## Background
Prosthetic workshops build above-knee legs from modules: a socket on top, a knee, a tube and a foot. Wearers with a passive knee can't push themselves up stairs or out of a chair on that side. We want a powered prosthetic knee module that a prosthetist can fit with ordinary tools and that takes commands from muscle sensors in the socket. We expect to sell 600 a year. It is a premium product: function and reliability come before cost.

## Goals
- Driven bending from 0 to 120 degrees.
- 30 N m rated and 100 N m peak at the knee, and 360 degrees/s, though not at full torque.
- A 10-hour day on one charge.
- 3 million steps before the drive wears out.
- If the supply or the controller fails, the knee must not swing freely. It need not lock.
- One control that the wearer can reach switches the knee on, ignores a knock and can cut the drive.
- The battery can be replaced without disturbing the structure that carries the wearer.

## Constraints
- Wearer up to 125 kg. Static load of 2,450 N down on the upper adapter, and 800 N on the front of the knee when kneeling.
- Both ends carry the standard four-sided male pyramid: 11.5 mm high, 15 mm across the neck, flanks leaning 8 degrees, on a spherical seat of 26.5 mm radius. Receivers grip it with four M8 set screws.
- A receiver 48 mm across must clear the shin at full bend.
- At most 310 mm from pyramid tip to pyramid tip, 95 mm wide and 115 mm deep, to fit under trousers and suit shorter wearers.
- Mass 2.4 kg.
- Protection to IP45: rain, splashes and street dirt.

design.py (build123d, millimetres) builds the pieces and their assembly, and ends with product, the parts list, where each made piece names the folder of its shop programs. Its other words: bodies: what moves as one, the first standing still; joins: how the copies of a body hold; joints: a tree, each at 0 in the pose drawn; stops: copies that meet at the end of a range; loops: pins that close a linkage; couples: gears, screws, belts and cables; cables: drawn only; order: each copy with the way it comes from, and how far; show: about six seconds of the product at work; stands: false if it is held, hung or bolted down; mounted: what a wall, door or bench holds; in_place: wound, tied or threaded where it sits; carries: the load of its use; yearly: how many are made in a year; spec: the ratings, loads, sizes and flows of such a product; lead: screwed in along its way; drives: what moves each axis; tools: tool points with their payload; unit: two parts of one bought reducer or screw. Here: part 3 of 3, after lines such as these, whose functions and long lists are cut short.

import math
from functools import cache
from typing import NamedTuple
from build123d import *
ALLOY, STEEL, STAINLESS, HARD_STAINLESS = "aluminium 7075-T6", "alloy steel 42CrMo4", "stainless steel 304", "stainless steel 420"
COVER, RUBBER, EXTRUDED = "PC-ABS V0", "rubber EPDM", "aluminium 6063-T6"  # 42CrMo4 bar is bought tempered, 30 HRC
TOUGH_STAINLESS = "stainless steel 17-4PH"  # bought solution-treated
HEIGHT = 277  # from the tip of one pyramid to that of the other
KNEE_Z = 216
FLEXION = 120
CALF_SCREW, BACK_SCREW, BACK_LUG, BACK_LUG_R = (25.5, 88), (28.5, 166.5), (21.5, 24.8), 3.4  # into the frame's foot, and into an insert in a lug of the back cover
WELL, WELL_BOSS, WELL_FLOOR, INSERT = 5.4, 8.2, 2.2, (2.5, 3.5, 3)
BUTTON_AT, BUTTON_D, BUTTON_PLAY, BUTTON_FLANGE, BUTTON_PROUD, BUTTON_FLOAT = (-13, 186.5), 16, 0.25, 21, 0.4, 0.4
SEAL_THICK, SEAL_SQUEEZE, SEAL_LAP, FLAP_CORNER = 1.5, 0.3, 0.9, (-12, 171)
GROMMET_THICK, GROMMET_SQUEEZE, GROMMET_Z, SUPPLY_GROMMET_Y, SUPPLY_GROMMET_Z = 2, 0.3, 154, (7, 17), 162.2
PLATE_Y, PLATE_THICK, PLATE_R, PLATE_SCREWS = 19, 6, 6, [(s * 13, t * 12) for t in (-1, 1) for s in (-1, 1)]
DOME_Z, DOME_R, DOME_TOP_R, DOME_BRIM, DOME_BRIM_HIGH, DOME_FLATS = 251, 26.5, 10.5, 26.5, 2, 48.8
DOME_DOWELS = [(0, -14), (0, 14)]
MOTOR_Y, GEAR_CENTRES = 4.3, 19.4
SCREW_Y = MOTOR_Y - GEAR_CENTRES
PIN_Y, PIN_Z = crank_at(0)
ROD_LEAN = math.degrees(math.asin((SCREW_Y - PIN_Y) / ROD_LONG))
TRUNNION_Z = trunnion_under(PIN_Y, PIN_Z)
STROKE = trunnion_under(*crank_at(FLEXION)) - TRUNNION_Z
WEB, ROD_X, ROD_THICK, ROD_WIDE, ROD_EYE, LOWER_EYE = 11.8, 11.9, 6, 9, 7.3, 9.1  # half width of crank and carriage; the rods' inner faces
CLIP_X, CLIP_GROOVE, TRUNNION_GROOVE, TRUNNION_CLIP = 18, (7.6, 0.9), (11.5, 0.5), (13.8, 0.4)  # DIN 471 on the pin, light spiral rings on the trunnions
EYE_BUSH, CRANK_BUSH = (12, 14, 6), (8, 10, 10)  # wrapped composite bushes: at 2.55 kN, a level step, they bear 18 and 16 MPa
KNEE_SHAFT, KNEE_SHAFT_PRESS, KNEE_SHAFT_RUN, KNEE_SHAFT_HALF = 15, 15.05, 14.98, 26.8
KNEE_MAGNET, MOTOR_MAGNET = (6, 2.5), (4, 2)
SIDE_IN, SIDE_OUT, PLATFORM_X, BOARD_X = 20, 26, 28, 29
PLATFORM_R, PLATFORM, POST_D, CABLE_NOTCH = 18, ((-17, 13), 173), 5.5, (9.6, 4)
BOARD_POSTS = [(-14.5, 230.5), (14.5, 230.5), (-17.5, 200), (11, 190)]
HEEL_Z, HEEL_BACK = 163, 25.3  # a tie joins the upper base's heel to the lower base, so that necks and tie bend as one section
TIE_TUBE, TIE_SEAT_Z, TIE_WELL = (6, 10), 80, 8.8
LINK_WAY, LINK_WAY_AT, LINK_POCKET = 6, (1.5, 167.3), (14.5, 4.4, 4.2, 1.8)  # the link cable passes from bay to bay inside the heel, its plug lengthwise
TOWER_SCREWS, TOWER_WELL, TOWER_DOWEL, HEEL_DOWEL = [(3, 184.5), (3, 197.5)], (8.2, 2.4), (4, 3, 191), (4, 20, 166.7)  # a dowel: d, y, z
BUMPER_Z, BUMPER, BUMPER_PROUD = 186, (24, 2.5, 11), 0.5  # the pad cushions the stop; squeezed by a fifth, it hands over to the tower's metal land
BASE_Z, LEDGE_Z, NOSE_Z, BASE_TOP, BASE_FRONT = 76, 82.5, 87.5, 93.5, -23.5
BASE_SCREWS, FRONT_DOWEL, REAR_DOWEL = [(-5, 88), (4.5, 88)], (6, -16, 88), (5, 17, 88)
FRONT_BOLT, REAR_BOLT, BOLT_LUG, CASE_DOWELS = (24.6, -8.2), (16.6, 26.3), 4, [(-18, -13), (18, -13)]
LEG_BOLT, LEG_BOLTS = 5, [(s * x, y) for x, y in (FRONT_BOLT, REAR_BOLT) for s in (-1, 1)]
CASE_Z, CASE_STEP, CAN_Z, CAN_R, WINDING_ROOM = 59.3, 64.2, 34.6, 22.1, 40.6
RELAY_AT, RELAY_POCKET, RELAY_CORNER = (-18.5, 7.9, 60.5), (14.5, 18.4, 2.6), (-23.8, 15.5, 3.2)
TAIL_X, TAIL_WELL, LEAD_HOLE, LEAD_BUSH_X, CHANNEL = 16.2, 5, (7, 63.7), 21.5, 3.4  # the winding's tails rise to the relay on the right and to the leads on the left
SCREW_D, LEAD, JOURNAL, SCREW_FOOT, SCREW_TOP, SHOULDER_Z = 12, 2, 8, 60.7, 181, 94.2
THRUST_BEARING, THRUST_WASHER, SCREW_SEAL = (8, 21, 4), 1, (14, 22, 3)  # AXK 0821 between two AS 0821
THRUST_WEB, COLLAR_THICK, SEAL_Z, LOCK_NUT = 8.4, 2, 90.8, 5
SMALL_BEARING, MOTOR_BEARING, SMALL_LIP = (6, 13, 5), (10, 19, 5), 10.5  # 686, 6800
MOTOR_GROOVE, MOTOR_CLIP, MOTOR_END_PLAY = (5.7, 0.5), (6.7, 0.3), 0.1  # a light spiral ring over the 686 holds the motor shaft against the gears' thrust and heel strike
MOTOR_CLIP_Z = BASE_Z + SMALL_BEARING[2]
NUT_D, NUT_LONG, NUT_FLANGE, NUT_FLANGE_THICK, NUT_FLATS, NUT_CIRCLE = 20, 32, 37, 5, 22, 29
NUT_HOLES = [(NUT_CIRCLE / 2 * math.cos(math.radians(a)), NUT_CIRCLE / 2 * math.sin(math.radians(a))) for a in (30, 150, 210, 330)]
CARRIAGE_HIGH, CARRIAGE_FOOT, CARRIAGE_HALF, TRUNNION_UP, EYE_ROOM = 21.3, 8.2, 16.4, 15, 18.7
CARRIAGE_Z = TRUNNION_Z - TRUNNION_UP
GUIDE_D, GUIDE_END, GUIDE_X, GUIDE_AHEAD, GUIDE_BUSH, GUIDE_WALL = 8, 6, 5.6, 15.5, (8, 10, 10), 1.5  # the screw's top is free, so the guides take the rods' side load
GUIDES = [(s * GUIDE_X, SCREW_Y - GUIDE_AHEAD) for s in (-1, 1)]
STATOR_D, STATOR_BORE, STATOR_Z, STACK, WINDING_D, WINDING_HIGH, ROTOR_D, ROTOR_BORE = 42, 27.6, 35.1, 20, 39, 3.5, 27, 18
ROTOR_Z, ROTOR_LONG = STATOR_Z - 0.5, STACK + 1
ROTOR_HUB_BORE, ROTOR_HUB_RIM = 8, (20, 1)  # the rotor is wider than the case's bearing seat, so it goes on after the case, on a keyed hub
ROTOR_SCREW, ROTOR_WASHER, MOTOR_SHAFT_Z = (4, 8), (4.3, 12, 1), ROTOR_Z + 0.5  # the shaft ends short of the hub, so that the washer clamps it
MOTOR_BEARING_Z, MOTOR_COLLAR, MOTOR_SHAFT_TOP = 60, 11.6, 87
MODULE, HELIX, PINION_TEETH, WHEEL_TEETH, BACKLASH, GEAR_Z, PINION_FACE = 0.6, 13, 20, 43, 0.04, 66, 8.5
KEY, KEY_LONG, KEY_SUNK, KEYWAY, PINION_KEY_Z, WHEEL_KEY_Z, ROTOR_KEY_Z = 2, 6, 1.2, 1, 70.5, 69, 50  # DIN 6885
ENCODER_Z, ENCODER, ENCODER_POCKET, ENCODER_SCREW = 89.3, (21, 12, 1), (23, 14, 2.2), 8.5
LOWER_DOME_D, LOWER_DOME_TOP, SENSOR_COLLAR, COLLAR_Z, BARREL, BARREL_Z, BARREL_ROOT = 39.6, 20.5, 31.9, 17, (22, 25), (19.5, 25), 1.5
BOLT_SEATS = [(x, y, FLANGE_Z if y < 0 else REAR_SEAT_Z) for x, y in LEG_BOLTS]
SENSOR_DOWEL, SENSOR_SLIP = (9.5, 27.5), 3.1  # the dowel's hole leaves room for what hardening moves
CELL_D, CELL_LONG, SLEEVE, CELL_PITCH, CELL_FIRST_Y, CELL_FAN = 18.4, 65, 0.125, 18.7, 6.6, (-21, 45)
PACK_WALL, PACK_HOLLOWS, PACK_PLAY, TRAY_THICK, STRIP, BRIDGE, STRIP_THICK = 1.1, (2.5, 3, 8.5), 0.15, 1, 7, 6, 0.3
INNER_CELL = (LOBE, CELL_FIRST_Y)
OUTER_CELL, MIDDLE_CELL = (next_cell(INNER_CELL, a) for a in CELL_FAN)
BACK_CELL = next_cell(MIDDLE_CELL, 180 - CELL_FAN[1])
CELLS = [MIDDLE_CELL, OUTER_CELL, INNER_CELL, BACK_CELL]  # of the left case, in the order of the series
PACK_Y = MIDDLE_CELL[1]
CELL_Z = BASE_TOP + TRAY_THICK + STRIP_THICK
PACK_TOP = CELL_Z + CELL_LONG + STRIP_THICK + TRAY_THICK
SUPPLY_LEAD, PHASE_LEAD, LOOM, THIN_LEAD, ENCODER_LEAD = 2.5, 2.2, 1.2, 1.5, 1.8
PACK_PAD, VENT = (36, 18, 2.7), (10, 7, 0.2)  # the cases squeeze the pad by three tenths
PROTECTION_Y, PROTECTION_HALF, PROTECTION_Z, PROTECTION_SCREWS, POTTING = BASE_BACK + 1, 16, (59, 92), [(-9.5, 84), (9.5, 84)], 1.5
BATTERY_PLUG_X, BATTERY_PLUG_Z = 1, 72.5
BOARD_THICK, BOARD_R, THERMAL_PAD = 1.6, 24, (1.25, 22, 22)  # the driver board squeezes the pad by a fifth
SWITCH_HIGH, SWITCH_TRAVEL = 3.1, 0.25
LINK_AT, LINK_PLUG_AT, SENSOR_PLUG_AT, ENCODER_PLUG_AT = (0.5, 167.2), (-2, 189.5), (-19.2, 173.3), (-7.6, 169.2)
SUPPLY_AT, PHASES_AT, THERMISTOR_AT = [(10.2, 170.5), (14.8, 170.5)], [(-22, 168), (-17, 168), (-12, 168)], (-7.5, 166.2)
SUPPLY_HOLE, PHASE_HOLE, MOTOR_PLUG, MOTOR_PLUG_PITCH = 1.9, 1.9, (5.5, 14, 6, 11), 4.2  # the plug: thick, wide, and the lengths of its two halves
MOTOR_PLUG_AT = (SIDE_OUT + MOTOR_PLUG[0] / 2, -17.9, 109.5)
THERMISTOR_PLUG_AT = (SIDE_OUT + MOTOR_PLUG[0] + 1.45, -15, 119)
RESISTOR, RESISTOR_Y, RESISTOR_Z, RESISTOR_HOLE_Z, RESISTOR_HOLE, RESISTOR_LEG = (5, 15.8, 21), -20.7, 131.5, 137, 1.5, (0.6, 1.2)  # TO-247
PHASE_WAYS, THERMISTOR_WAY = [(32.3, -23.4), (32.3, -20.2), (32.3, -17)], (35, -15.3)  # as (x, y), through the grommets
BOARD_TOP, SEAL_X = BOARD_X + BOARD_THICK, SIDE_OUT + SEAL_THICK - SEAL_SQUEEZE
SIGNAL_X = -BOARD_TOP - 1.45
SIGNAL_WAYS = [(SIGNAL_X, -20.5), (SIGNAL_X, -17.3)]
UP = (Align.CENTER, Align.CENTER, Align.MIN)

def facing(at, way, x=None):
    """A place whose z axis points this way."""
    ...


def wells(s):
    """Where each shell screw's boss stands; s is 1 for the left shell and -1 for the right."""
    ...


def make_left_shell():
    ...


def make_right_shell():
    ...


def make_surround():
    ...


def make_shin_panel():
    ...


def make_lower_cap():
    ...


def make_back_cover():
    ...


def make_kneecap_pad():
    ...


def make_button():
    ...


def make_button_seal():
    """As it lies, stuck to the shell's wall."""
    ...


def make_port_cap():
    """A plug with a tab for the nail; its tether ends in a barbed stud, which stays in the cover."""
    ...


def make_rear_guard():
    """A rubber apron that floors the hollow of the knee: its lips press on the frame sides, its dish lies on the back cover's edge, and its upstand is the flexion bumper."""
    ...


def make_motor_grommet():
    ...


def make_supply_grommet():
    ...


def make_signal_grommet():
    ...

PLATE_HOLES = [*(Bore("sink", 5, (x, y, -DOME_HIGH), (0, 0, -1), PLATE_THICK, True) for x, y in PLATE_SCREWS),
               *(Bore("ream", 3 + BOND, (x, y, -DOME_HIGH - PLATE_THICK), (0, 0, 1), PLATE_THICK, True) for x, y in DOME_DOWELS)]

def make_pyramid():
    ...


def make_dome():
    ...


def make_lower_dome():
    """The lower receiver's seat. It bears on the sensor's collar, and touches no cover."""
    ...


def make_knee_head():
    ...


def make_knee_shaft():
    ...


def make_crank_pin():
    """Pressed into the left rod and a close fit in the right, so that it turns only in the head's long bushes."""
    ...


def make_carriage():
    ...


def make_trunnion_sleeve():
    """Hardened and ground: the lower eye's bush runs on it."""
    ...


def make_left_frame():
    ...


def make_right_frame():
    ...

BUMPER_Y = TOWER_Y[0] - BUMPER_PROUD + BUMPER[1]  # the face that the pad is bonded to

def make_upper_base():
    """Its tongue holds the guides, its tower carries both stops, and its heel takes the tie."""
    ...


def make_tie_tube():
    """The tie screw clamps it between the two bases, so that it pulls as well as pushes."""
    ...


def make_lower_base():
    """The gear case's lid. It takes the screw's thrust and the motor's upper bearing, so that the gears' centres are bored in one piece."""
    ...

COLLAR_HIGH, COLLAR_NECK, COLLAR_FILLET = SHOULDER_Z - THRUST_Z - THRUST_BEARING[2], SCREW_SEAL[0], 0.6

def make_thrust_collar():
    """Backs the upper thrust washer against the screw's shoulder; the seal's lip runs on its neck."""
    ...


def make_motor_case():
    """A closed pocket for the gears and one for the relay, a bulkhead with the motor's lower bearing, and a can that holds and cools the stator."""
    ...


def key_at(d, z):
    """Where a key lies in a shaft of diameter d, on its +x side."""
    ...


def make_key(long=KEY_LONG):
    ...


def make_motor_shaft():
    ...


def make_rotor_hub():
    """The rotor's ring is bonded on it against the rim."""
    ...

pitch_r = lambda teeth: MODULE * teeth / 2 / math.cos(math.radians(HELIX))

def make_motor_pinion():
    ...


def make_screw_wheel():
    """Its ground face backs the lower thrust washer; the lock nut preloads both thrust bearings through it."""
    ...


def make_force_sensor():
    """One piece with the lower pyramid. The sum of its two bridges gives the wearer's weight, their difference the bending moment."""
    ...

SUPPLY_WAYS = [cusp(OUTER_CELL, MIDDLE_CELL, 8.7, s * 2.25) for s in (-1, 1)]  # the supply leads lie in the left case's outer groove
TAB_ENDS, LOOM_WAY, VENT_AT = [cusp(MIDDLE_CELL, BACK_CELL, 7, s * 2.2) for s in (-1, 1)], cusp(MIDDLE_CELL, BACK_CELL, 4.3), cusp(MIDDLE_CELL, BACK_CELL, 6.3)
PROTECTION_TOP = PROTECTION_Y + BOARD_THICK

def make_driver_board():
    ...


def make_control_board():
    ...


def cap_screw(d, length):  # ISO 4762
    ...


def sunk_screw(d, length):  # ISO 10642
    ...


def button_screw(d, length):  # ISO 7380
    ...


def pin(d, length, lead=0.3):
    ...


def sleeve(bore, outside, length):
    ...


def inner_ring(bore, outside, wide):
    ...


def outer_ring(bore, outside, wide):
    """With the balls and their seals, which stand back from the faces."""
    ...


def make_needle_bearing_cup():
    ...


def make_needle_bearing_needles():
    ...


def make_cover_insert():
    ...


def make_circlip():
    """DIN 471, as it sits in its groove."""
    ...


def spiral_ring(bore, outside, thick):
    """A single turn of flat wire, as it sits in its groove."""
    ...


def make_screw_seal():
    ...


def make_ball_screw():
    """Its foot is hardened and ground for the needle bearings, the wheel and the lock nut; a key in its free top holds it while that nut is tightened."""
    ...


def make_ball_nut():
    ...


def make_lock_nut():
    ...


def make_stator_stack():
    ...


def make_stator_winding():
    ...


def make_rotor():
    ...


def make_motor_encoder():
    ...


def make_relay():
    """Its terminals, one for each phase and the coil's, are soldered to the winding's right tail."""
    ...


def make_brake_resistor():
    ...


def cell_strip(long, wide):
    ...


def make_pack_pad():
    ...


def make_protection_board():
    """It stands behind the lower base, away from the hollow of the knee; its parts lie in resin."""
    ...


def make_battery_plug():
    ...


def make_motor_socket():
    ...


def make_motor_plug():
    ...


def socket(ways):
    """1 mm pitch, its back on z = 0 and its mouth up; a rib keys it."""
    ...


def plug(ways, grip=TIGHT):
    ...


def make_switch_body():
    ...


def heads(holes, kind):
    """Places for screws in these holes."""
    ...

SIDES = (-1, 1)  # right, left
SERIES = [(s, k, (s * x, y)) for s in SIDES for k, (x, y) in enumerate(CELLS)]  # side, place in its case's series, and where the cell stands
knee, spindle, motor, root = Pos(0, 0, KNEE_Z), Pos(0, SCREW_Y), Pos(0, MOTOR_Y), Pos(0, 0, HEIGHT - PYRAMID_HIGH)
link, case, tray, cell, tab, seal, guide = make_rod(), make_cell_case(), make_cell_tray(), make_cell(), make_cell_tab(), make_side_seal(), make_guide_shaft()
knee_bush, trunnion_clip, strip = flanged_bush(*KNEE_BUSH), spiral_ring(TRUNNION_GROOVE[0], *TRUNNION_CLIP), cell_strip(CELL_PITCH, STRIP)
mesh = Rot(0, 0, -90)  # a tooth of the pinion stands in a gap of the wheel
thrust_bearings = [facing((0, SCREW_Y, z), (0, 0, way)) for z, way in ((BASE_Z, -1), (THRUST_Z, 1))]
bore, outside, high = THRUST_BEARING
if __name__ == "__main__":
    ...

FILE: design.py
    link_plug, sensor_plug = (facing((SIGNAL_X, y, z + 2), (0, 0, -1), (0, 1, 0)) for y, z in (LINK_PLUG_AT, SENSOR_PLUG_AT))
    encoder_plug = facing((SIGNAL_X, ENCODER_PLUG_AT[0] + 2, ENCODER_PLUG_AT[1]), (0, -1, 0), (0, 0, -1))
    in_pack = lambda s, low, high: Pos(0, 0, low) if s > 0 else Location((0, 0, high), (0, 180, 0))
    run = lambda s, a, b, z: facing((s * a[0], a[1], z), (0, 0, 1), (s * (b[0] - a[0]), b[1] - a[1], 0))
    under, over = CELL_Z - STRIP_THICK, CELL_Z + CELL_LONG
    links = [link_plug, facing((BOARD_X, *LINK_AT), (-1, 0, 0), (0, 1, 0))]
    thermistor_plug = facing(THERMISTOR_PLUG_AT, (0, 0, -1), (0, 1, 0))
    switch = facing((-BOARD_TOP, *BUTTON_AT), (-1, 0, 0), (0, 0, 1))
    dowels = lambda d, y, z, long: [facing((s * (SIDE_IN - 6), y, z), (s, 0, 0)) * pin(d, long, d / 10) for s in SIDES]
    assembly = Compound(children=[
        Location() * make_left_frame(),  # Left frame-1
        Location() * make_right_frame(),  # Right frame-1
        Location() * make_upper_base(),  # Upper base-1
        Location() * make_lower_base(),  # Lower base-1
        Pos(0, PACK_Y, BASE_TOP) * make_tie_tube(),  # Tie tube-1
        facing((0, PACK_Y, TIE_SEAT_Z), (0, 0, -1)) * cap_screw(5, 80),  # Tie screw-1
        Location() * make_motor_case(),  # Motor case-1
        Location() * make_force_sensor(),  # Force sensor-1
        Location() * make_lower_dome(),  # Lower dome-1
        root * make_pyramid(),  # Pyramid-1
        *[root * at * sunk_screw(5, 16) for at in heads(PLATE_HOLES, "sink")],  # Upper pyramid screw
        Pos(0, 0, DOME_Z) * make_dome(),  # Dome-1
        knee * make_knee_head(),  # Knee head-1
        facing((0, 0, KNEE_Z), (-1, 0, 0)) * make_knee_shaft(),  # Knee shaft-1
        facing((-KNEE_SHAFT_HALF, 0, KNEE_Z), (1, 0, 0)) * pin(*KNEE_MAGNET, 0.2),  # Knee magnet-1
        *[facing((s * SIDE_IN, 0, KNEE_Z), (-s, 0, 0), (0, s, 0)) * knee_bush for s in SIDES],  # Knee bush
        facing((0, PIN_Y, PIN_Z), (-1, 0, 0)) * make_crank_pin(),  # Crank pin-1
        *[facing((s * (WEB - 0.3), PIN_Y, PIN_Z), (-s, 0, 0)) * sleeve(*CRANK_BUSH) for s in SIDES],  # Crank bush
        *[facing((s * ROD_X, PIN_Y, PIN_Z), (s, 0, 0), (0, s, 0)) * Rot(0, 0, s * ROD_LEAN) * link for s in SIDES],  # Rod
        *[facing((s * ROD_X, SCREW_Y, TRUNNION_Z), (s, 0, 0)) * sleeve(*EYE_BUSH) for s in SIDES],  # Eye bush
        facing((-CLIP_X - 0.05, PIN_Y, PIN_Z), (-1, 0, 0), (0, 1, 0)) * make_circlip(),  # Circlip-1
        *[facing((s * (CLIP_X + 0.05), SCREW_Y, TRUNNION_Z), (s, 0, 0), (0, -s, 0)) * trunnion_clip for s in SIDES],  # Trunnion clip
        Pos(0, SCREW_Y, CARRIAGE_Z) * make_carriage(),  # Carriage-1
        *[facing((0, SCREW_Y, TRUNNION_Z), (s, 0, 0)) * make_trunnion_sleeve() for s in SIDES],  # Trunnion sleeve
        *[Pos(x, y, CARRIAGE_Z + z) * sleeve(*GUIDE_BUSH) for x, y in GUIDES for z in (0.3, CARRIAGE_HIGH - GUIDE_BUSH[2] - 0.3)],  # Guide bush
        *[Pos(x, y, NOSE_Z) * guide for x, y in GUIDES],  # Guide shaft
        spindle * mesh * make_ball_screw(),  # Ball screw-1
        Pos(0, SCREW_Y, CARRIAGE_Z) * make_ball_nut(),  # Ball nut-1
        *[facing((x, SCREW_Y + y, CARRIAGE_Z - NUT_FLANGE_THICK), (0, 0, -1)) * button_screw(4, 10) for x, y in NUT_HOLES],  # Nut screw
        *[at * Pos(0, 0, high - THRUST_WASHER) * sleeve(bore, outside, THRUST_WASHER) for at in thrust_bearings],  # Thrust bearing inner
        *[at * sleeve(bore + 0.1, outside, high - THRUST_WASHER - 0.02) for at in thrust_bearings],  # Thrust bearing outer
        Pos(0, SCREW_Y, BASE_Z + 0.2) * make_needle_bearing_cup(),  # Needle bearing outer-1
        Pos(0, SCREW_Y, BASE_Z + 0.2) * make_needle_bearing_needles(),  # Needle bearing inner-1
        Pos(0, SCREW_Y, SHOULDER_Z - COLLAR_HIGH) * make_thrust_collar(),  # Thrust collar-1
        Pos(0, SCREW_Y, SEAL_Z) * make_screw_seal(),  # Screw seal-1
        Pos(0, MOTOR_Y, BASE_Z) * inner_ring(*SMALL_BEARING),  # Small bearing inner-1
        Pos(0, MOTOR_Y, BASE_Z) * outer_ring(*SMALL_BEARING),  # Small bearing outer-1
        Pos(0, MOTOR_Y, MOTOR_BEARING_Z) * inner_ring(*MOTOR_BEARING),  # Motor bearing inner-1
        Pos(0, MOTOR_Y, MOTOR_BEARING_Z) * outer_ring(*MOTOR_BEARING),  # Motor bearing outer-1
        Pos(0, SCREW_Y, GEAR_Z - LOCK_NUT) * make_lock_nut(),  # Lock nut-1
        Pos(0, SCREW_Y, GEAR_Z) * mesh * make_screw_wheel(),  # Screw wheel-1
        Pos(0, MOTOR_Y, GEAR_Z) * mesh * make_motor_pinion(),  # Motor pinion-1
        *[shaft * mesh * key_at(d, z) * make_key() for shaft, d, z in ((spindle, JOURNAL, WHEEL_KEY_Z), (motor, SMALL_BEARING[0], PINION_KEY_Z), (motor, ROTOR_HUB_BORE, ROTOR_KEY_Z))],  # Key
        Pos(0, MOTOR_Y, GEAR_Z + PINION_FACE) * sleeve(6, 8, BASE_Z - GEAR_Z - PINION_FACE),  # Spacer-1
        motor * mesh * make_motor_shaft(),  # Motor shaft-1
        Pos(0, MOTOR_Y, MOTOR_CLIP_Z) * spiral_ring(MOTOR_GROOVE[0], *MOTOR_CLIP),  # Motor clip-1
        Pos(0, MOTOR_Y, ROTOR_Z) * make_rotor(),  # Rotor-1
        motor * mesh * make_rotor_hub(),  # Rotor hub-1
        facing((0, MOTOR_Y, ROTOR_Z), (0, 0, -1)) * sleeve(*ROTOR_WASHER),  # Rotor washer-1
        facing((0, MOTOR_Y, ROTOR_Z - ROTOR_WASHER[2]), (0, 0, -1)) * button_screw(*ROTOR_SCREW),  # Rotor screw-1
        Pos(0, MOTOR_Y, STATOR_Z) * make_stator_stack(),  # Stator-1
        Pos(0, MOTOR_Y, STATOR_Z) * make_stator_winding(),  # Winding-1
        facing((LEAD_BUSH_X, MOTOR_Y, LEAD_HOLE[1]), (1, 0, 0)) * sleeve(5.6, LEAD_HOLE[0] + 0.1, 4),  # Lead bush-1
        Pos(RELAY_AT) * make_relay(),  # Shorting relay-1
        Pos(0, MOTOR_Y, MOTOR_SHAFT_TOP - MOTOR_MAGNET[1]) * pin(*MOTOR_MAGNET, 0.2),  # Motor magnet-1
        Pos(0, MOTOR_Y, ENCODER_Z) * make_motor_encoder(),  # Motor encoder-1
        *[Pos(s * ENCODER_SCREW, MOTOR_Y, ENCODER_Z + ENCODER[2]) * cap_screw(2, 5) for s in SIDES],  # Encoder screw
        *[facing(at, (0, 0, -1)) * cap_screw(LEG_BOLT, 30) for at in BOLT_SEATS],  # Sensor screw
        *[facing((s * (PLATFORM_X - TOWER_WELL[1]), y, z), (s, 0, 0)) * button_screw(4, 12) for s in SIDES for y, z in TOWER_SCREWS],  # Tower screw
        *[facing((s * SIDE_OUT, y, z), (s, 0, 0)) * button_screw(4, 10) for s in SIDES for y, z in BASE_SCREWS],  # Base screw
        *[dowel for dowel in dowels(*FRONT_DOWEL, 12)],  # Base dowel
        *[dowel for dowel in dowels(*REAR_DOWEL, 12)],  # Rear dowel
        *[dowel for dowel in dowels(*TOWER_DOWEL, 12) + dowels(*HEEL_DOWEL, 12)],  # Tower dowel
        *[Pos(x, y, BASE_Z - 4) * pin(3, 10) for x, y in CASE_DOWELS],  # Case dowel
        *[Pos(x, y, DOME_Z - PLATE_THICK - 6) * pin(3, 16) for x, y in DOME_DOWELS],  # Dome dowel
        Pos(*SENSOR_DOWEL, CASE_Z - 3) * pin(3, 6),  # Sensor dowel-1
        Pos(0, 0, BARREL_Z[0] + BARREL_ROOT) * sleeve(BARREL[1] + 0.04, BARREL[1] + 1, BARREL_Z[1] - BARREL_Z[0] - 2 * BARREL_ROOT),  # Force gauge-1
        Pos(0, BUMPER_Y, BUMPER_Z) * Box(*BUMPER, align=(Align.CENTER, Align.MAX, Align.MIN)),  # Extension bumper-1
        Location() * make_rear_guard(),  # Rear guard-1
        *[Plane.YZ.offset(x).location * seal for x in (-SIDE_OUT - SEAL_THICK, SIDE_OUT)],  # Side seal
        Pos(0, 0, GROMMET_Z) * make_motor_grommet(),  # Motor grommet-1
        Pos(0, 0, SUPPLY_GROMMET_Z) * make_supply_grommet(),  # Supply grommet-1
        Pos(0, 0, GROMMET_Z) * make_signal_grommet(),  # Signal grommet-1
        *[in_pack(s, BASE_TOP, PACK_TOP) * case for s in SIDES],  # Cell case
        *[in_pack(s, z, z + TRAY_THICK) * tray for s in SIDES for z in (BASE_TOP, PACK_TOP - TRAY_THICK)],  # Cell tray
        *[Location((*at, over), (180, 0, 0)) * cell if (k + (s < 0)) % 2 else Pos(*at, CELL_Z) * cell for s, k, at in SERIES],  # Cell
        *[Pos(*at, CELL_Z) * sleeve(CELL_D, CELL_D + 2 * SLEEVE, CELL_LONG) for _, _, at in SERIES],  # Cell shield
        *[run(s, *CELLS[k:k + 2], z) * strip for s in SIDES for k, z in enumerate((over, under))],  # Cell strip
        *[run(s, INNER_CELL, BACK_CELL, over) * cell_strip(BACK_CELL[1] - INNER_CELL[1], BRIDGE) for s in SIDES],  # Cell bridge
        *[run(s, a, b, under) * tab for s in SIDES for a, b in zip((MIDDLE_CELL, BACK_CELL), TAB_ENDS)],  # Cell tab
        *[Pos(s * VENT_AT[0], VENT_AT[1], PACK_TOP) * Rot(0, 0, -s * CELL_FAN[1]) * Box(*VENT, align=UP) for s in SIDES],  # Vent patch
        Pos(0, HEEL_BACK - PACK_PAD[1] / 2, HEEL_Z) * make_pack_pad(),  # Pack pad-1
        Location() * make_protection_board(),  # Protection board-1
        *[facing((x, PROTECTION_TOP, z), (0, 1, 0)) * cap_screw(2.5, 8) for x, z in PROTECTION_SCREWS],  # Protection screw
        Pos(BATTERY_PLUG_X, PROTECTION_TOP + 2.6, BATTERY_PLUG_Z) * make_battery_plug(),  # Battery plug-1
        Location() * make_brake_resistor(),  # Brake resistor-1
        facing((SIDE_OUT + RESISTOR[0], RESISTOR_Y, RESISTOR_HOLE_Z), (1, 0, 0)) * button_screw(3, 10),  # Resistor screw-1
        facing((BOARD_X, 0, KNEE_Z), (1, 0, 0), (0, 1, 0)) * make_driver_board(),  # Driver board-1
        facing((-BOARD_X, 0, KNEE_Z), (-1, 0, 0), (0, -1, 0)) * make_control_board(),  # Control board-1
        Pos(PLATFORM_X, -3.5, 188) * Box(*THERMAL_PAD, align=(Align.MIN, Align.CENTER, Align.CENTER)),  # Thermal pad-1
        *[facing((s * BOARD_TOP, y, z), (s, 0, 0)) * cap_screw(2, 8) for s in SIDES for y, z in BOARD_POSTS],  # Board screw
        *[at * socket(10) for at in links],  # Link socket
        *[at * plug(10) for at in links],  # Link plug
        sensor_plug * socket(6),  # Sensor socket-1
        sensor_plug * plug(6),  # Sensor plug-1
        encoder_plug * socket(5),  # Encoder socket-1
        encoder_plug * plug(5),  # Encoder plug-1
        Pos(MOTOR_PLUG_AT) * make_motor_socket(),  # Motor socket-1
        Pos(MOTOR_PLUG_AT) * make_motor_plug(),  # Motor plug-1
        thermistor_plug * socket(4),  # Thermistor socket-1
        thermistor_plug * plug(4),  # Thermistor plug-1
        switch * make_switch_body(),  # Switch-1
        switch * Pos(0, 0, SWITCH_HIGH - 1.6) * pin(3.5, 1.6, 0.15),  # Switch plunger-1
        Location() * make_button_seal(),  # Button seal-1
        Location() * make_button(),  # Button-1
        Location() * make_left_shell(),  # Left shell-1
        Location() * make_right_shell(),  # Right shell-1
        Location() * make_surround(),  # Surround-1
        Location() * make_kneecap_pad(),  # Kneecap pad-1
        Location() * make_shin_panel(),  # Shin panel-1
        Location() * make_lower_cap(),  # Lower cap-1
        Location() * make_back_cover(),  # Back cover-1
        Location() * make_port_cap(),  # Port cap-1
        *[facing((s * BACK_LUG[1], *BACK_SCREW), (s, 0, 0)) * make_cover_insert() for s in SIDES],  # Cover insert
        *[facing((s * (x + WELL_FLOOR), y, z), (s, 0, 0)) * cap_screw(2.5, 6) for s in SIDES for x, y, z in wells(s)],  # Shell screw
    ])


def copies(name, *numbers):
    return [f"{name}-{n}" for n in numbers]


def every(name, count):
    return copies(name, *range(1, count + 1))


def made(name, material, finish, **more):
    return {name: {"folder": name.lower().replace(" ", "_"), "material": material, "finish": finish, **more}}


def bought(name, what, finish=None, material=None, grams=None, **more):
    return {name: {key: value for key, value in dict(bought=what, finish=finish, material=material, grams=grams, **more).items() if value is not None}}


def thread(male, d, pitch, start, end):
    return {"male": male, "d": d, "pitch": pitch, "from": list(start), "to": list(end)}


def put(what, way=None, travel=0):
    return {"put": [what] if isinstance(what, str) else what, **({"from": list(way), "travel": travel} if way else {})}


def bearing(name, n):
    return [f"{name} inner-{n}", f"{name} outer-{n}"]


def pack_links(n):
    """The strips of cell case n, each with the cells that it is welded to."""
    return [(f"Cell tab-{2 * n - 1}", [1]), (f"Cell strip-{2 * n - 1}", [1, 2]), (f"Cell strip-{2 * n}", [2, 3]), (f"Cell bridge-{n}", [3, 4]), (f"Cell tab-{2 * n}", [4])]


def pack_steps(n):
    """The strips are welded through the case's open ends, before the trays close them."""
    cells = range(4 * n - 3, 4 * n + 1)
    return [put(f"Cell case-{n}"), *(step for k in cells for step in ({"group": f"cell {k}", "steps": [put(f"Cell-{k}"), put(f"Cell shield-{k}", ABOVE, 67)]}, put(f"@cell {k}", ABOVE, 70))),
            put([f"Cell strip-{2 * n - 1}", f"Cell bridge-{n}"], ABOVE, 4), put([f"Cell strip-{2 * n}", *copies("Cell tab", 2 * n - 1, 2 * n)], BELOW, 4),
            put(f"Cell tray-{2 * n - 1}", BELOW, 3), put(f"Cell tray-{2 * n}", ABOVE, 3), put(f"Vent patch-{n}", ABOVE, 2)]


def cable(d, finish, *points):
    return {"d": d, "finish": finish, "through": [["shank", list(at), list(way)] for at, way in points]}


ABOVE, BELOW, AHEAD, BEHIND, LEFT, RIGHT = (0, 0, 1), (0, 0, -1), (0, -1, 0), (0, 1, 0), (1, 0, 0), (-1, 0, 0)
HANDS = ((1, "Right", RIGHT), (2, "Left", LEFT))
SATIN = "#17171a plastic"
MOTOR = "frameless brushless motor 42 x 20, 28.8 V, 0.26 N m and 12 A rated, 0.9 N m and 43 A peak, 13200 rpm, with thermistor"
BALL_SCREW = "ball screw 12 x 2, thin dense chrome, with flanged nut of six turns and wipers, ends machined, 4.7 kN dynamic, 13.3 kN static"
TACT = "tact switch 6 x 6 x 3.1, 5 N, 50 mA"
THRUST = "needle thrust bearing AXK 0821 with two washers AS 0821, 8 x 21 x 4, 7.8 kN dynamic, 19.4 kN static"
NEEDLES = "drawn cup needle bearing HK0808, 8 x 12 x 8"
PLUG_X, PLUG_Y, PLUG_Z = MOTOR_PLUG_AT
PHASES = [(-1, "blue rubber", (-1.15, -0.6)), (0, "yellow rubber", (0, 1.4)), (1, "white rubber", (1.15, -0.6))]  # with each one's place in the lead bush
THERMISTOR_X, THERMISTOR_Y, THERMISTOR_Z = THERMISTOR_PLUG_AT

product = {
    "name": "Powered prosthetic knee",
    "yearly": 600,
    "pieces": {
        **made("Left frame", ALLOY, "aluminium"), **made("Right frame", ALLOY, "aluminium"), **made("Upper base", ALLOY, "aluminium"), **made("Lower base", STEEL, "nickel"),
        **made("Motor case", ALLOY, "aluminium"), **made("Knee head", ALLOY, "black anodised"), **made("Dome", ALLOY, "black anodised"), **made("Lower dome", ALLOY, "black anodised"),
        **made("Pyramid", TOUGH_STAINLESS, "polished stainless steel"), **made("Force sensor", TOUGH_STAINLESS, "polished stainless steel"),
        **made("Tie tube", STEEL, "nickel"), **made("Motor pinion", STEEL, "steel"), **made("Screw wheel", STEEL, "steel"),
        **made("Knee shaft", STAINLESS, "stainless steel"), **made("Motor shaft", STAINLESS, "stainless steel"), **made("Crank pin", HARD_STAINLESS, "stainless steel"),
        **made("Carriage", STEEL, "nickel"), **made("Rod", STEEL, "nickel"), **made("Cell case", EXTRUDED, "aluminium"),
        **made("Thrust collar", HARD_STAINLESS, "stainless steel"), **made("Trunnion sleeve", HARD_STAINLESS, "stainless steel"), **made("Rotor hub", ALLOY, "aluminium"),
        **made("Left shell", COVER, SATIN), **made("Right shell", COVER, SATIN), **made("Surround", COVER, SATIN), **made("Shin panel", COVER, SATIN), **made("Lower cap", COVER, SATIN),
        **made("Back cover", COVER, SATIN), **made("Button", COVER, SATIN), **made("Cell tray", COVER, "dark grey plastic"),
        **made("Kneecap pad", RUBBER, "#1b1c20 rubber"), **made("Rear guard", RUBBER, "black rubber"), **made("Port cap", RUBBER, "black rubber"), **made("Side seal", RUBBER, "black rubber"),
        **made("Motor grommet", RUBBER, "black rubber"), **made("Supply grommet", RUBBER, "black rubber"), **made("Signal grommet", RUBBER, "black rubber"),
        **made("Driver board", "FR4", "green"), **made("Control board", "FR4", "green"),
        **bought("Stator", MOTOR, "steel", "steel", 79), **bought("Winding", MOTOR, "copper", "copper", 56), **bought("Rotor", MOTOR, "nickel", "steel", 49),
        **bought("Rotor screw", "ISO7380 M4x8"), **bought("Rotor washer", "large washer ISO7093 M4, 12 x 1", "zinc steel", "mild steel", 0.77),
        **bought("Ball screw", BALL_SCREW, "steel", "steel", 84, threads=[thread(True, JOURNAL, 1, (0, 0, SCREW_FOOT), (0, 0, GEAR_Z + 1.5))]), **bought("Ball nut", BALL_SCREW, "steel", "steel", 62),
        **bought("Key", "parallel key DIN 6885 A 2 x 2 x 6", "steel", "steel", 0.2),

        # A thrust bearing's inner piece is its turning washer, its outer piece the needles' cage and the standing washer; both magnets are poled across
        **bought("Small bearing inner", "BEARING 686"), **bought("Small bearing outer", "BEARING 686"), **bought("Motor bearing inner", "BEARING 6800"), **bought("Motor bearing outer", "BEARING 6800"),
        **bought("Thrust bearing inner", THRUST, "steel", "steel", 2.3), **bought("Thrust bearing outer", THRUST, "steel", "steel", 4.3),
        **bought("Needle bearing outer", NEEDLES, "steel", "case-hardened sheet steel", 1.49), **bought("Needle bearing inner", NEEDLES, "steel", "bearing steel 100Cr6 needles in a steel cage", 1.22),
        **bought("Screw seal", "rotary shaft seal G 14 x 22 x 3, NBR", "black rubber", "rubber", 1),
        **bought("Knee bush", "flanged composite bush 15 x 17 x 9, flange 23", "bronze", "steel", 4.6),
        **bought("Eye bush", "wrapped composite bush 12 x 14 x 6", "bronze", "steel", 1.8), **bought("Crank bush", "wrapped composite bush 8 x 10 x 10", "bronze", "steel", 2.1),
        **bought("Guide bush", "wrapped composite bush 8 x 10 x 10", "bronze", "steel", 2.1),
        **bought("Guide shaft", "hardened, ground and chromed linear shaft 8 h6 x 94, one end stepped", "steel", "steel", 36), **bought("Spacer", "spacer sleeve 6 x 8 x 1.5", "steel", "steel", 0.3),
        **bought("Circlip", "stainless shaft circlip DIN 471 8 x 0.8, groove 7.6 x 0.9", "stainless steel", "stainless steel", 0.2, flexible=True),
        **bought("Trunnion clip", "stainless light spiral retaining ring for a 12 shaft, 0.4 thick, groove 11.5 x 0.5", "stainless steel", "stainless steel", 0.14, flexible=True),
        **bought("Motor clip", "stainless light spiral retaining ring for a 6 shaft, 0.3 thick, groove 5.7 x 0.5", "stainless steel", "stainless steel", 0.02, flexible=True),
        **bought("Lock nut", "all-metal self-locking thin nut M8 x 1, 13 across flats, 5 high", "zinc steel", "steel", 3.8, threads=[thread(False, JOURNAL, 1, (0, 0, 0), (0, 0, LOCK_NUT))]),
        **bought("Extension bumper", "polyurethane pad 24 x 11 x 2.5, 80 Shore A", "black rubber", "rubber", 0.8), **bought("Lead bush", "rubber cable bush 5.6 x 7 x 4", "black rubber", "rubber", 0.1),
        **bought("Knee magnet", "MAGNET 6x2.5"), **bought("Motor magnet", "MAGNET 4x2"),
        **bought("Motor encoder", "potted magnetic encoder module 21 x 12, 14 bit, AB and absolute PWM, 3.3 V 15 mA", "green", "FR4", 1),
        **bought("Force gauge", "two foil strain gauge bridges 350 ohm on a flexible strip, sealed", "#b5651d plastic", "polyimide", 0.2, flexible=True),
        **bought("Shorting relay", "sealed twin relay 17.4 x 13.5 x 14, two normally closed contacts of 30 A, coil 12 V 0.6 W", "black plastic", "PBT", 8),
        **bought("Brake resistor", "thick-film resistor TO-247, 5.6 ohm, 100 W on a heat sink, insulated base", "black plastic", "epoxy", 4),
        **bought("Cell", "lithium-ion cell 18650, 3.6 V, 3 Ah, 30 A", "green plastic", "nickel-plated steel", 47), **bought("Cell strip", "cell strip 7 x 0.3 x 26", "nickel", "nickel-plated steel", 0.5),
        **bought("Cell bridge", "nickel strip 6 x 0.3 x 32", "nickel", "nickel", 0.5), **bought("Cell tab", "cell tab 7 x 0.3, tapered", "nickel", "nickel-plated steel", 0.2),
        **bought("Cell shield", "self-adhesive insulating fishpaper sleeve 0.125, 65 long", "#3f6f5f plastic", "card", 0.5, flexible=True),
        **bought("Vent patch", "self-adhesive vent membrane 10 x 7 on a polyester backing, IP67", "white plastic", "PET", 0.02), **bought("Pack pad", "self-adhesive foam pad 36 x 18 x 2.7", "black foam", "foam", 0.3),
        **bought("Protection board", "8S lithium-ion protection and charging module 28.8 V 30 A with balancer, thermistor, 40 A fuse, sealed USB-C 33.6 V 2.1 A and XT30 socket, potted", "green", "FR4", 16),
        **bought("Battery plug", "XT30 plug, 30 A", "yellow plastic", "PA6", 1.2),
        **bought("Motor socket", "keyed power socket, 3 poles, 25 A, 45 A peak", "yellow plastic", "PA6", 2), **bought("Motor plug", "keyed power plug, 3 poles, 25 A, 45 A peak", "yellow plastic", "PA6", 2),
        **bought("Link socket", "board socket 1 mm pitch, 10 ways, keyed", "white plastic", "PA6", 0.2), **bought("Link plug", "crimp plug 1 mm pitch, 10 ways, keyed", "white plastic", "PA6", 0.1),
        **bought("Sensor socket", "board socket 1 mm pitch, 6 ways, keyed", "white plastic", "PA6", 0.2), **bought("Sensor plug", "crimp plug 1 mm pitch, 6 ways, keyed", "white plastic", "PA6", 0.1),
        **bought("Encoder socket", "board socket 1 mm pitch, 5 ways, keyed", "white plastic", "PA6", 0.2), **bought("Encoder plug", "crimp plug 1 mm pitch, 5 ways, keyed", "white plastic", "PA6", 0.1),
        **bought("Thermistor socket", "in-line socket 1 mm pitch, 4 ways, keyed", "white plastic", "PA6", 0.1), **bought("Thermistor plug", "crimp plug 1 mm pitch, 4 ways, keyed", "white plastic", "PA6", 0.1),
        **bought("Switch", TACT, "black plastic", "PA6", 0.2), **bought("Switch plunger", TACT, "black plastic", "PA6", 0.02),
        **bought("Button seal", "self-adhesive clear silicone washer 15.3 x 24 x 0.4, with two holes", "clear", "silicone", 0.1), **bought("Thermal pad", "silicone gap pad 22 x 22 x 1.25, 3 W/m K", "grey rubber", "silicone", 1.3),
        **bought("Upper pyramid screw", "ISO10642 M5x16"), **bought("Tie screw", "ISO4762 M5x80"), **bought("Sensor screw", "ISO4762 M5x30"),  # the sensor's are of class 12.9; the others and the frame's screws of 10.9
        **bought("Shell screw", "ISO4762 M2.5x6", "blackened steel"), **bought("Board screw", "ISO4762 M2x8"), **bought("Encoder screw", "ISO4762 M2x5"),
        **bought("Tower screw", "ISO7380 M4x12"), **bought("Base screw", "ISO7380 M4x10"), **bought("Cover insert", "INSERT M2.5x3"),
        **bought("Nut screw", "ISO7380 M4x10"), **bought("Protection screw", "ISO4762 M2.5x8"), **bought("Resistor screw", "ISO7380 M3x10"),
        **bought("Base dowel", "hardened dowel pin 6 m6 x 12, steel, ISO 8734", "ground steel", "hardened steel, 60 HRC", 2.65),  # these and the tower's carry the wearer
        **bought("Tower dowel", "hardened dowel pin 4 m6 x 12, steel, ISO 8734", "ground steel", "hardened steel, 60 HRC", 1.18),
        **bought("Rear dowel", "ISO2338 5x12"), **bought("Case dowel", "ISO2338 3x10"), **bought("Dome dowel", "ISO2338 3x16"), **bought("Sensor dowel", "ISO2338 3x6"),
    },
    "bodies": {
        "shank": ["Left frame-1", "Right frame-1"],
        "thigh": ["Knee head-1", "Dome-1", "Pyramid-1", *every("Upper pyramid screw", 4), "Knee shaft-1", "Knee magnet-1", *every("Crank bush", 2), *every("Dome dowel", 2)],
        "right rod": ["Rod-1", "Eye bush-1"],
        "left rod": ["Rod-2", "Eye bush-2", "Crank pin-1", "Circlip-1"],
        "carriage": ["Carriage-1", "Ball nut-1", *every("Guide bush", 4), *every("Nut screw", 4), *every("Trunnion sleeve", 2), *every("Trunnion clip", 2)],
        "screw": ["Ball screw-1", *every("Thrust bearing inner", 2), "Needle bearing inner-1", "Thrust collar-1", "Lock nut-1", "Screw wheel-1", "Key-1"],
        "rotor": ["Motor shaft-1", "Rotor-1", "Rotor hub-1", "Rotor washer-1", "Rotor screw-1", "Motor pinion-1", "Key-2", "Key-3", "Spacer-1", "Motor clip-1", "Motor magnet-1", "Small bearing inner-1", "Motor bearing inner-1"],
        "button": ["Button-1", "Switch plunger-1"],
    },
    "joins": [
        ["Knee shaft-1", "Knee head-1", "press"], ["Crank pin-1", "Rod-2", "press"], ["Knee magnet-1", "Knee shaft-1", "glue"], ["Motor magnet-1", "Motor shaft-1", "glue"],
        ["Dome-1", "Pyramid-1", "glue"], ["Lower dome-1", "Force sensor-1", "glue"], *[[f"Knee bush-{n}", f"{hand} frame-1", "press"] for n, hand, _ in HANDS],
        *[[f"Eye bush-{n}", f"Rod-{n}", "press"] for n in (1, 2)], *[[bush, "Knee head-1", "press"] for bush in every("Crank bush", 2)], *[[bush, "Carriage-1", "press"] for bush in every("Guide bush", 4)],
        ["Circlip-1", "Crank pin-1", "snap"], *[[f"Trunnion clip-{n}", f"Trunnion sleeve-{n}", "snap"] for n in (1, 2)], *[[journal, "Carriage-1", "glue"] for journal in every("Trunnion sleeve", 2)],
        ["Needle bearing outer-1", "Lower base-1", "press"], ["Screw seal-1", "Lower base-1", "press"],
        *[[shaft, "Lower base-1", "glue"] for shaft in every("Guide shaft", 2)], ["Lead bush-1", "Motor case-1", "press"],
        ["Small bearing outer-1", "Lower base-1", "glue"], *[[ring, "Motor shaft-1", "press"] for ring in ("Small bearing inner-1", "Motor bearing inner-1")], ["Shorting relay-1", "Winding-1", "solder"],
        ["Motor clip-1", "Motor shaft-1", "snap"], ["Rotor-1", "Rotor hub-1", "glue"], ["Stator-1", "Motor case-1", "glue"], ["Shorting relay-1", "Motor case-1", "glue"], ["Force gauge-1", "Force sensor-1", "glue"],
        *[[dowel, "Lower base-1", "press"] for kind in ("Base", "Rear", "Case") for dowel in every(f"{kind} dowel", 2)], *[[dowel, "Upper base-1", "press"] for dowel in every("Tower dowel", 4)],
        *[[dowel, "Knee head-1", "press"] for dowel in every("Dome dowel", 2)], ["Sensor dowel-1", "Motor case-1", "press"],
        ["Extension bumper-1", "Upper base-1", "glue"], ["Rear guard-1", "Upper base-1", "glue"], *[[f"Side seal-{n}", f"{hand} frame-1", "glue"] for n, hand, _ in HANDS],
        ["Motor grommet-1", "Side seal-2", "glue"], ["Supply grommet-1", "Side seal-2", "glue"], ["Signal grommet-1", "Side seal-1", "glue"],
        *[[f"Cell shield-{n}", other, "glue"] for n in range(1, 9) for other in (f"Cell-{n}", f"Cell case-{(n + 3) // 4}")],
        *[[strip, f"Cell-{4 * n - 4 + k}", "weld"] for n in (1, 2) for strip, cells in pack_links(n) for k in cells],
        *[[f"Cell tray-{n}", f"Cell case-{(n + 1) // 2}", "glue"] for n in range(1, 5)], *[[f"Cell tab-{n}", f"Cell tray-{n - 1 + n % 2}", "glue"] for n in range(1, 5)],
        *[[f"Vent patch-{n}", f"Cell tray-{2 * n}", "glue"] for n in (1, 2)],
        ["Pack pad-1", "Upper base-1", "glue"], ["Battery plug-1", "Protection board-1", "press"], *[[insert, "Back cover-1", "press"] for insert in every("Cover insert", 2)],
        ["Link socket-1", "Control board-1", "solder"], *[[part, "Driver board-1", "solder"] for part in ("Link socket-2", "Brake resistor-1")],
        *[[f"{part}-1", "Control board-1", "solder"] for part in ("Sensor socket", "Encoder socket", "Switch")],
        *[[f"{kind} plug-{n}", f"{kind} socket-{n}", "press"] for kind, n in (("Link", 1), ("Link", 2), ("Sensor", 1), ("Encoder", 1), ("Motor", 1), ("Thermistor", 1))],
        ["Motor socket-1", "Left frame-1", "glue"], ["Thermistor socket-1", "Motor socket-1", "glue"],
        ["Thermal pad-1", "Left frame-1", "glue"], ["Button seal-1", "Right shell-1", "glue"], ["Kneecap pad-1", "Surround-1", "glue"], ["Port cap-1", "Back cover-1", "press"],
    ],
    "joints": [
        {"name": "knee", "type": "hinge", "on": "shank", "moves": "thigh", "at": [0, 0, KNEE_Z], "axis": RIGHT, "range": [0, FLEXION]},
        *[{"name": f"{hand.lower()} rod", "type": "hinge", "on": "thigh", "moves": f"{hand.lower()} rod", "at": [way[0] * ROD_X, PIN_Y, PIN_Z], "axis": LEFT} for _, hand, way in HANDS],
        {"name": "carriage", "type": "slide", "on": "shank", "moves": "carriage", "at": [0, SCREW_Y, TRUNNION_Z], "axis": ABOVE, "range": [0, STROKE]},
        {"name": "screw", "type": "hinge", "on": "shank", "moves": "screw", "at": [0, SCREW_Y, SHOULDER_Z], "axis": ABOVE},
        {"name": "rotor", "type": "hinge", "on": "shank", "moves": "rotor", "at": [0, MOTOR_Y, STATOR_Z], "axis": ABOVE},
        {"name": "button", "type": "slide", "on": "shank", "moves": "button", "at": [-BOARD_TOP, *BUTTON_AT], "axis": LEFT, "range": [0, SWITCH_TRAVEL]},
    ],
    "loops": [{"between": [f"{hand.lower()} rod", "carriage"], "at": [way[0] * ROD_X, SCREW_Y, TRUNNION_Z], "axis": LEFT} for _, hand, way in HANDS],
    "couples": [{"follows": "screw", "drive": "carriage", "ratio": -360 / LEAD, "between": ["Ball screw-1", "Ball nut-1"], "unit": True},
                {"follows": "rotor", "drive": "screw", "ratio": -WHEEL_TEETH / PINION_TEETH, "between": ["Motor pinion-1", "Screw wheel-1"]}],
    "stops": [{"joint": "knee", "at": 0, "between": ["Knee head-1", "Extension bumper-1"]}, {"joint": "knee", "at": FLEXION, "between": ["Knee head-1", "Rear guard-1"]}],
    # The motor gives the 100 N m from 10 to 101 degrees, 115 at 90, and 73 at either end, which still lifts the wearer from kneeling
    "drives": [{"joint": "knee", "by": ["Stator-1", "Rotor-1"], "rated": 30, "peak": 100, "speed": 360}],
    "tools": [{"on": "Pyramid-1", "at": [0, 0, HEIGHT], "payload_kg": 125}],
    "carries": [{"on": ["Pyramid-1"], "newtons": 1230}],
    # Rails: the pack gives 28.8 V, 25 A peak, through its protection board and 40 A fuse to the driver board (two leads of 2.5 across); there a converter makes 12 V, 0.3 A for the
    # gate drivers and the relay, and 3.3 V, 0.2 A for the logic goes on through the link cable to the control board. The button starts both converters, and the controller holds them on.
    # Motor: three half bridges on the driver board, three phase leads (12 A, 43 A peak) with a keyed plug; the winding's thermistor and the relay's coil share a plug of their own.
    # What the pack will not take back from the motor, a chopper on the driver board burns in the brake resistor. The motor's current gives the knee's torque.
    # Motor encoder and force gauges: 3.3 V, each by its lead to the control board, which also carries the knee encoder, the inertial unit, the radio for the muscle
    # sensors, the button and the lamps that light the ring round it.
    # Stop: the relay's contacts short the phases unless the driver holds them open, so a flat pack, a blown fuse, a reset or a lost wire leaves the knee damped by its own motor.
    # The button, held for two seconds, cuts the drive whatever the controller and the gauges say: a timer that latches pulls the enable and the power hold down, which takes
    # the 12 V from gate drivers and relay. A watchdog resets a controller that is silent for 0.1 s, and that too drops the enable.
    "cables": [
        *[cable(SUPPLY_LEAD, colour, ((BATTERY_PLUG_X + 9, PROTECTION_TOP + 2.6, BATTERY_PLUG_Z + 2.5 * k), LEFT), ((18.5, 33, BATTERY_PLUG_Z + 2.2 * k), (1, -0.8, 0)),
                ((25.6, 24.2, BATTERY_PLUG_Z + 1 + 1.8 * k), (0.6, -1, 0.2)), ((31.4, 13.9 + 2.4 * k, 82 + k), (0.35, -0.5, 1)),
                ((*way, BASE_TOP + 2), ABOVE), ((*way, SUPPLY_GROMMET_Z + 0.5), ABOVE), ((BOARD_TOP + 0.9, *pad), (0.2 * k - 0.8, 0.25, 1)))
          for k, way, pad, colour in zip((-1, 1), SUPPLY_WAYS, SUPPLY_AT, ("red rubber", "black rubber"))],
        cable(2.2, "grey rubber", ((BOARD_X - 6.3, *LINK_AT), RIGHT), ((-23.3, 1, LINK_WAY_AT[1]), RIGHT), ((SIGNAL_X, -2.4, 175.4), (0, -0.3, 1)),
              ((SIGNAL_X, LINK_PLUG_AT[0] - 0.5, LINK_PLUG_AT[1] - 4.3), ABOVE)),
        *[cable(PHASE_LEAD, colour, *(((x, MOTOR_Y + dy, LEAD_HOLE[1] + dz), LEFT) for x in (TAIL_X + 2, LEAD_BUSH_X + 4)), ((32.7 - 0.2 * k, 3.5 * k, 71.8 + dz), (0, -0.4, 1)),
                ((29.8, -8.8 + 3.2 * k, 83.6), (0, -0.9, 1)), ((PLUG_X, PLUG_Y + MOTOR_PLUG_PITCH * k, PLUG_Z - MOTOR_PLUG[2]), ABOVE)) for k, colour, (dy, dz) in PHASES],
        *[cable(PHASE_LEAD, colour, ((PLUG_X, PLUG_Y + MOTOR_PLUG_PITCH * k, PLUG_Z + MOTOR_PLUG[3]), ABOVE), *(((way[0], RESISTOR_Y + off, z), ABOVE) for z in (RESISTOR_Z + 1.5, RESISTOR_HOLE_Z + 2)),
                *(((*way, GROMMET_Z + z), ABOVE) for z in (-1, GROMMET_THICK)), ((BOARD_TOP + 1, *pad), (-0.2, lean, 1)))
          for (k, colour, _), off, way, pad, lean in zip(PHASES, (-4, 4, 6.6), PHASE_WAYS, PHASES_AT, (0, 0.3, 0.9))],
        cable(THIN_LEAD, "black rubber", *(((x, MOTOR_Y, LEAD_HOLE[1] - 2.1), LEFT) for x in (TAIL_X + 2, LEAD_BUSH_X + 4)), ((32.9, 2.7, 67.8), (0.3, -0.1, 1)), ((33.9, -5.9, 84.1), (0, -1.1, 1)),
              ((THERMISTOR_X, THERMISTOR_Y, 104), ABOVE), ((THERMISTOR_X, THERMISTOR_Y, THERMISTOR_Z - 6.3), ABOVE)),
        cable(THIN_LEAD, "black rubber", (THERMISTOR_PLUG_AT, ABOVE), *(((*THERMISTOR_WAY, z), ABOVE) for z in (RESISTOR_Z, 159.8)), ((34, -11.9, 165.7), (-0.2, 1, 0.5)),
              ((BOARD_TOP + 0.8, THERMISTOR_AT[0] + 0.9, THERMISTOR_AT[1]), (-1, 1, 0))),
        cable(ENCODER_LEAD, "grey rubber", ((-5, CABLE_NOTCH[0] - 0.3, 91.6), RIGHT), ((-25.7, CABLE_NOTCH[0], 91.1), RIGHT), *(((-32.8, y, 90.7), AHEAD) for y in (2.5, -6)),
              *(((*SIGNAL_WAYS[1], z), ABOVE) for z in (102, 162.6)), ((SIGNAL_X, ENCODER_PLUG_AT[0] - 4.3, ENCODER_PLUG_AT[1]), (0, 1, 0.2))),
        cable(THIN_LEAD, "white rubber", ((-BARREL[1] / 2 - 1.2, 0, sum(BARREL_Z) / 2), (-0.9, -1, 0)), ((-18.5, -3.4, 23.2), (-1, -0.4, 0.5)), ((-23.6, -4.6, 31.1), (-0.45, 0.1, 1)),
              ((-26.6, -0.5, 41), (-0.2, 0.3, 1)), ((-29, 2, 57), ABOVE), ((-29.8, -12, 84), (0, -0.6, 1)), ((-29, -20, 104), ABOVE), *(((*SIGNAL_WAYS[0], z), ABOVE) for z in (135, SENSOR_PLUG_AT[1] - 4.3))),
        *[cable(d, colour, ((s * x, y, CELL_Z - STRIP_THICK), BELOW), ((s * x, y, BASE_TOP - 0.2), BELOW), ((s * PROTECTION_HALF, *end), (-s, *lean)))  # from each case to the protection board
          for s in SIDES for d, colour, (x, y), end, lean in ((SUPPLY_LEAD, "red rubber" if s < 0 else "black rubber", TAB_ENDS[0], (PROTECTION_TOP - 0.6, 81), (0.2, -0.9)),
                                                              (SUPPLY_LEAD, "black rubber" if s < 0 else "red rubber", TAB_ENDS[1], (PROTECTION_TOP + 1.1, 84.5), (0.2, -1)),
                                                              (LOOM, "red rubber", LOOM_WAY, (PROTECTION_Y, 87.7), (0.4, -0.7)))],
    ],
    "order": [
        put("Lower base-1"), put(bearing("Small bearing", 1), BELOW, 7), put(bearing("Needle bearing", 1), BELOW, 10),
        put(bearing("Thrust bearing", 2), ABOVE, 12), put("Thrust collar-1", ABOVE, 8), put("Screw seal-1", ABOVE, 6),
        put(every("Case dowel", 2), BELOW, 8), *[put([f"Base dowel-{n}", f"Rear dowel-{n}"], way, 16) for n, _, way in HANDS], put(every("Guide shaft", 2), ABOVE, 8),
        {"group": "carriage", "steps": [put("Carriage-1"), put(copies("Guide bush", 1, 3), BELOW, 12), put(copies("Guide bush", 2, 4), ABOVE, 12), put(["Ball screw-1", "Ball nut-1"], BELOW, 85),
                                        put(every("Nut screw", 4), BELOW, 55), *[put(f"Trunnion sleeve-{n}", way, 10) for n, _, way in HANDS]]},
        put("@carriage", ABOVE, 125), put(bearing("Thrust bearing", 1), BELOW, 18), put("Key-1", AHEAD, 20), put("Screw wheel-1", BELOW, 20), put("Lock nut-1", BELOW, 8),
        {"group": "rotor", "steps": [put("Motor shaft-1"), put(bearing("Motor bearing", 1), BELOW, 32), put(copies("Key", 2, 3), AHEAD, 12), put("Motor pinion-1", ABOVE, 23),
                                     put("Spacer-1", ABOVE, 15), put("Motor magnet-1", ABOVE, 4)]},
        {**put("@rotor", BELOW, 32), "lead": 2 * math.pi * pitch_r(PINION_TEETH) / math.tan(math.radians(HELIX)), "at": [0, MOTOR_Y, GEAR_Z]},  # it turns as its teeth enter the wheel's
        put("Motor clip-1", ABOVE, 105), put("Motor encoder-1", ABOVE, 98), put(every("Encoder screw", 2), ABOVE, 98), put("Tie tube-1", ABOVE, 90),
        {"group": "tower", "steps": [put("Upper base-1"), put("Extension bumper-1", AHEAD, 36), put("Pack pad-1", BELOW, 4), *[put(copies("Tower dowel", n, n + 2), way, 8) for n, _, way in HANDS]]},
        put("@tower", ABOVE, 24),
        {"group": "head", "steps": [put("Knee head-1"), put("Knee shaft-1", RIGHT, 50), put("Knee magnet-1", RIGHT, 4), *[put(f"Crank bush-{n}", way, 20) for n, _, way in HANDS],
                                    put(every("Dome dowel", 2), ABOVE, 8), put("Pyramid-1", ABOVE, 12), put(every("Upper pyramid screw", 4), ABOVE, 44), put("Dome-1", ABOVE, 28)]},
        put("@head", ABOVE, 22),
        {"group": "left rod", "steps": [put("Rod-2"), put("Eye bush-2", RIGHT, 8), put("Crank pin-1", LEFT, 40)]}, put("@left rod", LEFT, 50),
        {"group": "right rod", "steps": [put("Rod-1"), put("Eye bush-1", LEFT, 8)]}, put("@right rod", RIGHT, 20), put("Circlip-1", RIGHT, 20),
        *[step for n, hand, way in HANDS for step in (
            put(f"Trunnion clip-{n}", way, 20), {"group": f"{hand} frame", "steps": [put(f"{hand} frame-1"), put(f"Knee bush-{n}", [-way[0], 0, 0], 10), put(f"Side seal-{n}", way, 4)]},
            put(f"@{hand} frame", way, 18), put(copies("Tower screw", 2 * n - 1, 2 * n) + copies("Base screw", 2 * n - 1, 2 * n), way, 26))],
        put("Tie screw-1", BELOW, 115),
        {"group": "case", "steps": [put("Motor case-1"), put("Sensor dowel-1", BELOW, 30), put(["Stator-1", "Winding-1"], BELOW, 34), put("Lead bush-1", LEFT, 12), put("Shorting relay-1", ABOVE, 19)]},
        put("@case", BELOW, 45),
        {"group": "hub", "steps": [put("Rotor hub-1"), put("Rotor-1", BELOW, 24)]}, put("@hub", BELOW, 28), put("Rotor washer-1", BELOW, 6), put("Rotor screw-1", BELOW, 12),
        {"group": "foot", "steps": [put("Force sensor-1"), {"put": ["Force gauge-1"], "in_place": "wound"}]}, put("@foot", BELOW, 30), put(every("Sensor screw", 4), BELOW, 85), put("Lower dome-1", BELOW, 22),
        put("Thermal pad-1", LEFT, 10), put("Brake resistor-1", LEFT, 12), put("Resistor screw-1", LEFT, 16), put(["Motor grommet-1", "Supply grommet-1"], LEFT, 8), put("Signal grommet-1", RIGHT, 8),
        {"group": "driver", "steps": [put("Driver board-1"), put("Link socket-2", RIGHT, 2), put("Link plug-2", RIGHT, 5)]},
        put("@driver", LEFT, 18), put(copies("Board screw", 5, 6, 7, 8), LEFT, 14), put("Motor socket-1", LEFT, 14), put("Motor plug-1", BELOW, 7),
        put("Thermistor socket-1", LEFT, 8), put("Thermistor plug-1", BELOW, 5),
        {"group": "control", "steps": [put("Control board-1"), put(["Link socket-1", "Sensor socket-1", "Encoder socket-1"], RIGHT, 2), put(["Switch-1", "Switch plunger-1"], RIGHT, 4)]},
        put("@control", RIGHT, 16), put(every("Board screw", 4), RIGHT, 14), put(["Link plug-1", "Sensor plug-1"], BELOW, 4), {"put": ["Encoder plug-1"], "path": [[0, -3.2, 0], [-6, 0, 0]]},
        # The battery goes in last and comes out first: each case slides off the tie and draws back, and no screw of the frame is touched
        *[step for n, hand, way in HANDS for step in ({"group": f"{hand} pack", "steps": pack_steps(n)}, {"put": [f"@{hand} pack"], "path": [[5.5 * way[0], 0, 0], [0, 60, 0]]})],
        put("Protection board-1", BEHIND, 20), put(every("Protection screw", 2), BEHIND, 22), put("Battery plug-1", LEFT, 8),
        put("Shin panel-1", AHEAD, 30), put("Lower cap-1", AHEAD, 50),
        {"group": "kneecap", "steps": [put("Surround-1"), put("Kneecap pad-1", AHEAD, 30)]}, put("@kneecap", AHEAD, 40),
        {"group": "back", "steps": [put("Back cover-1"), *[put(f"Cover insert-{n}", way, 5) for n, _, way in HANDS], put("Port cap-1", BEHIND, 12)]}, put("@back", BEHIND, 50),
        {"put": ["Rear guard-1"], "path": [[0, 0, 4], [0, 45, 0]]}, put("Left shell-1", LEFT, 20),
        {"group": "button", "steps": [put("Right shell-1"), put("Button seal-1", LEFT, 22), put("Button-1", LEFT, 22)]}, put("@button", RIGHT, 20),
        put(every("Shell screw", 6), RIGHT, 24), put(copies("Shell screw", *range(7, 12)), LEFT, 24),
    ],
    "show": [{"move": {"button": SWITCH_TRAVEL}, "seconds": 0.3}, {"move": {"button": 0}, "seconds": 0.2}, {"move": {"knee": 18}, "seconds": 0.4}, {"move": {"knee": 4}, "seconds": 0.4},
             {"move": {"knee": 65}, "seconds": 0.6}, {"move": {"knee": 4}, "seconds": 0.6}, {"move": {"knee": 90}, "seconds": 1.2}, {"move": {"knee": FLEXION}, "seconds": 0.8},
             {"move": {"knee": 0}, "seconds": 1.5}],
    "stands": False,
    "mounted": ["Force sensor-1"],
    "spec": {"grams": 2400,
             "size": [86, 101, HEIGHT], "volts": 28.8, "watts": 600, "run_hours": 10,
             "ip": 45,  # cells, boards, motor and gears each lie in a closed room; the channel in which head, rods and screw move is open, of plated or stainless metal, and drains at the foot
             "loads": [{"on": "Pyramid-1", "newtons": 2450, "way": BELOW, "at": [0, 0, HEIGHT]}, {"joint": "knee", "newton_metres": 100},
                       {"on": "Kneecap pad-1", "newtons": 800, "way": BEHIND, "at": [0, -50, 205]}]},
}
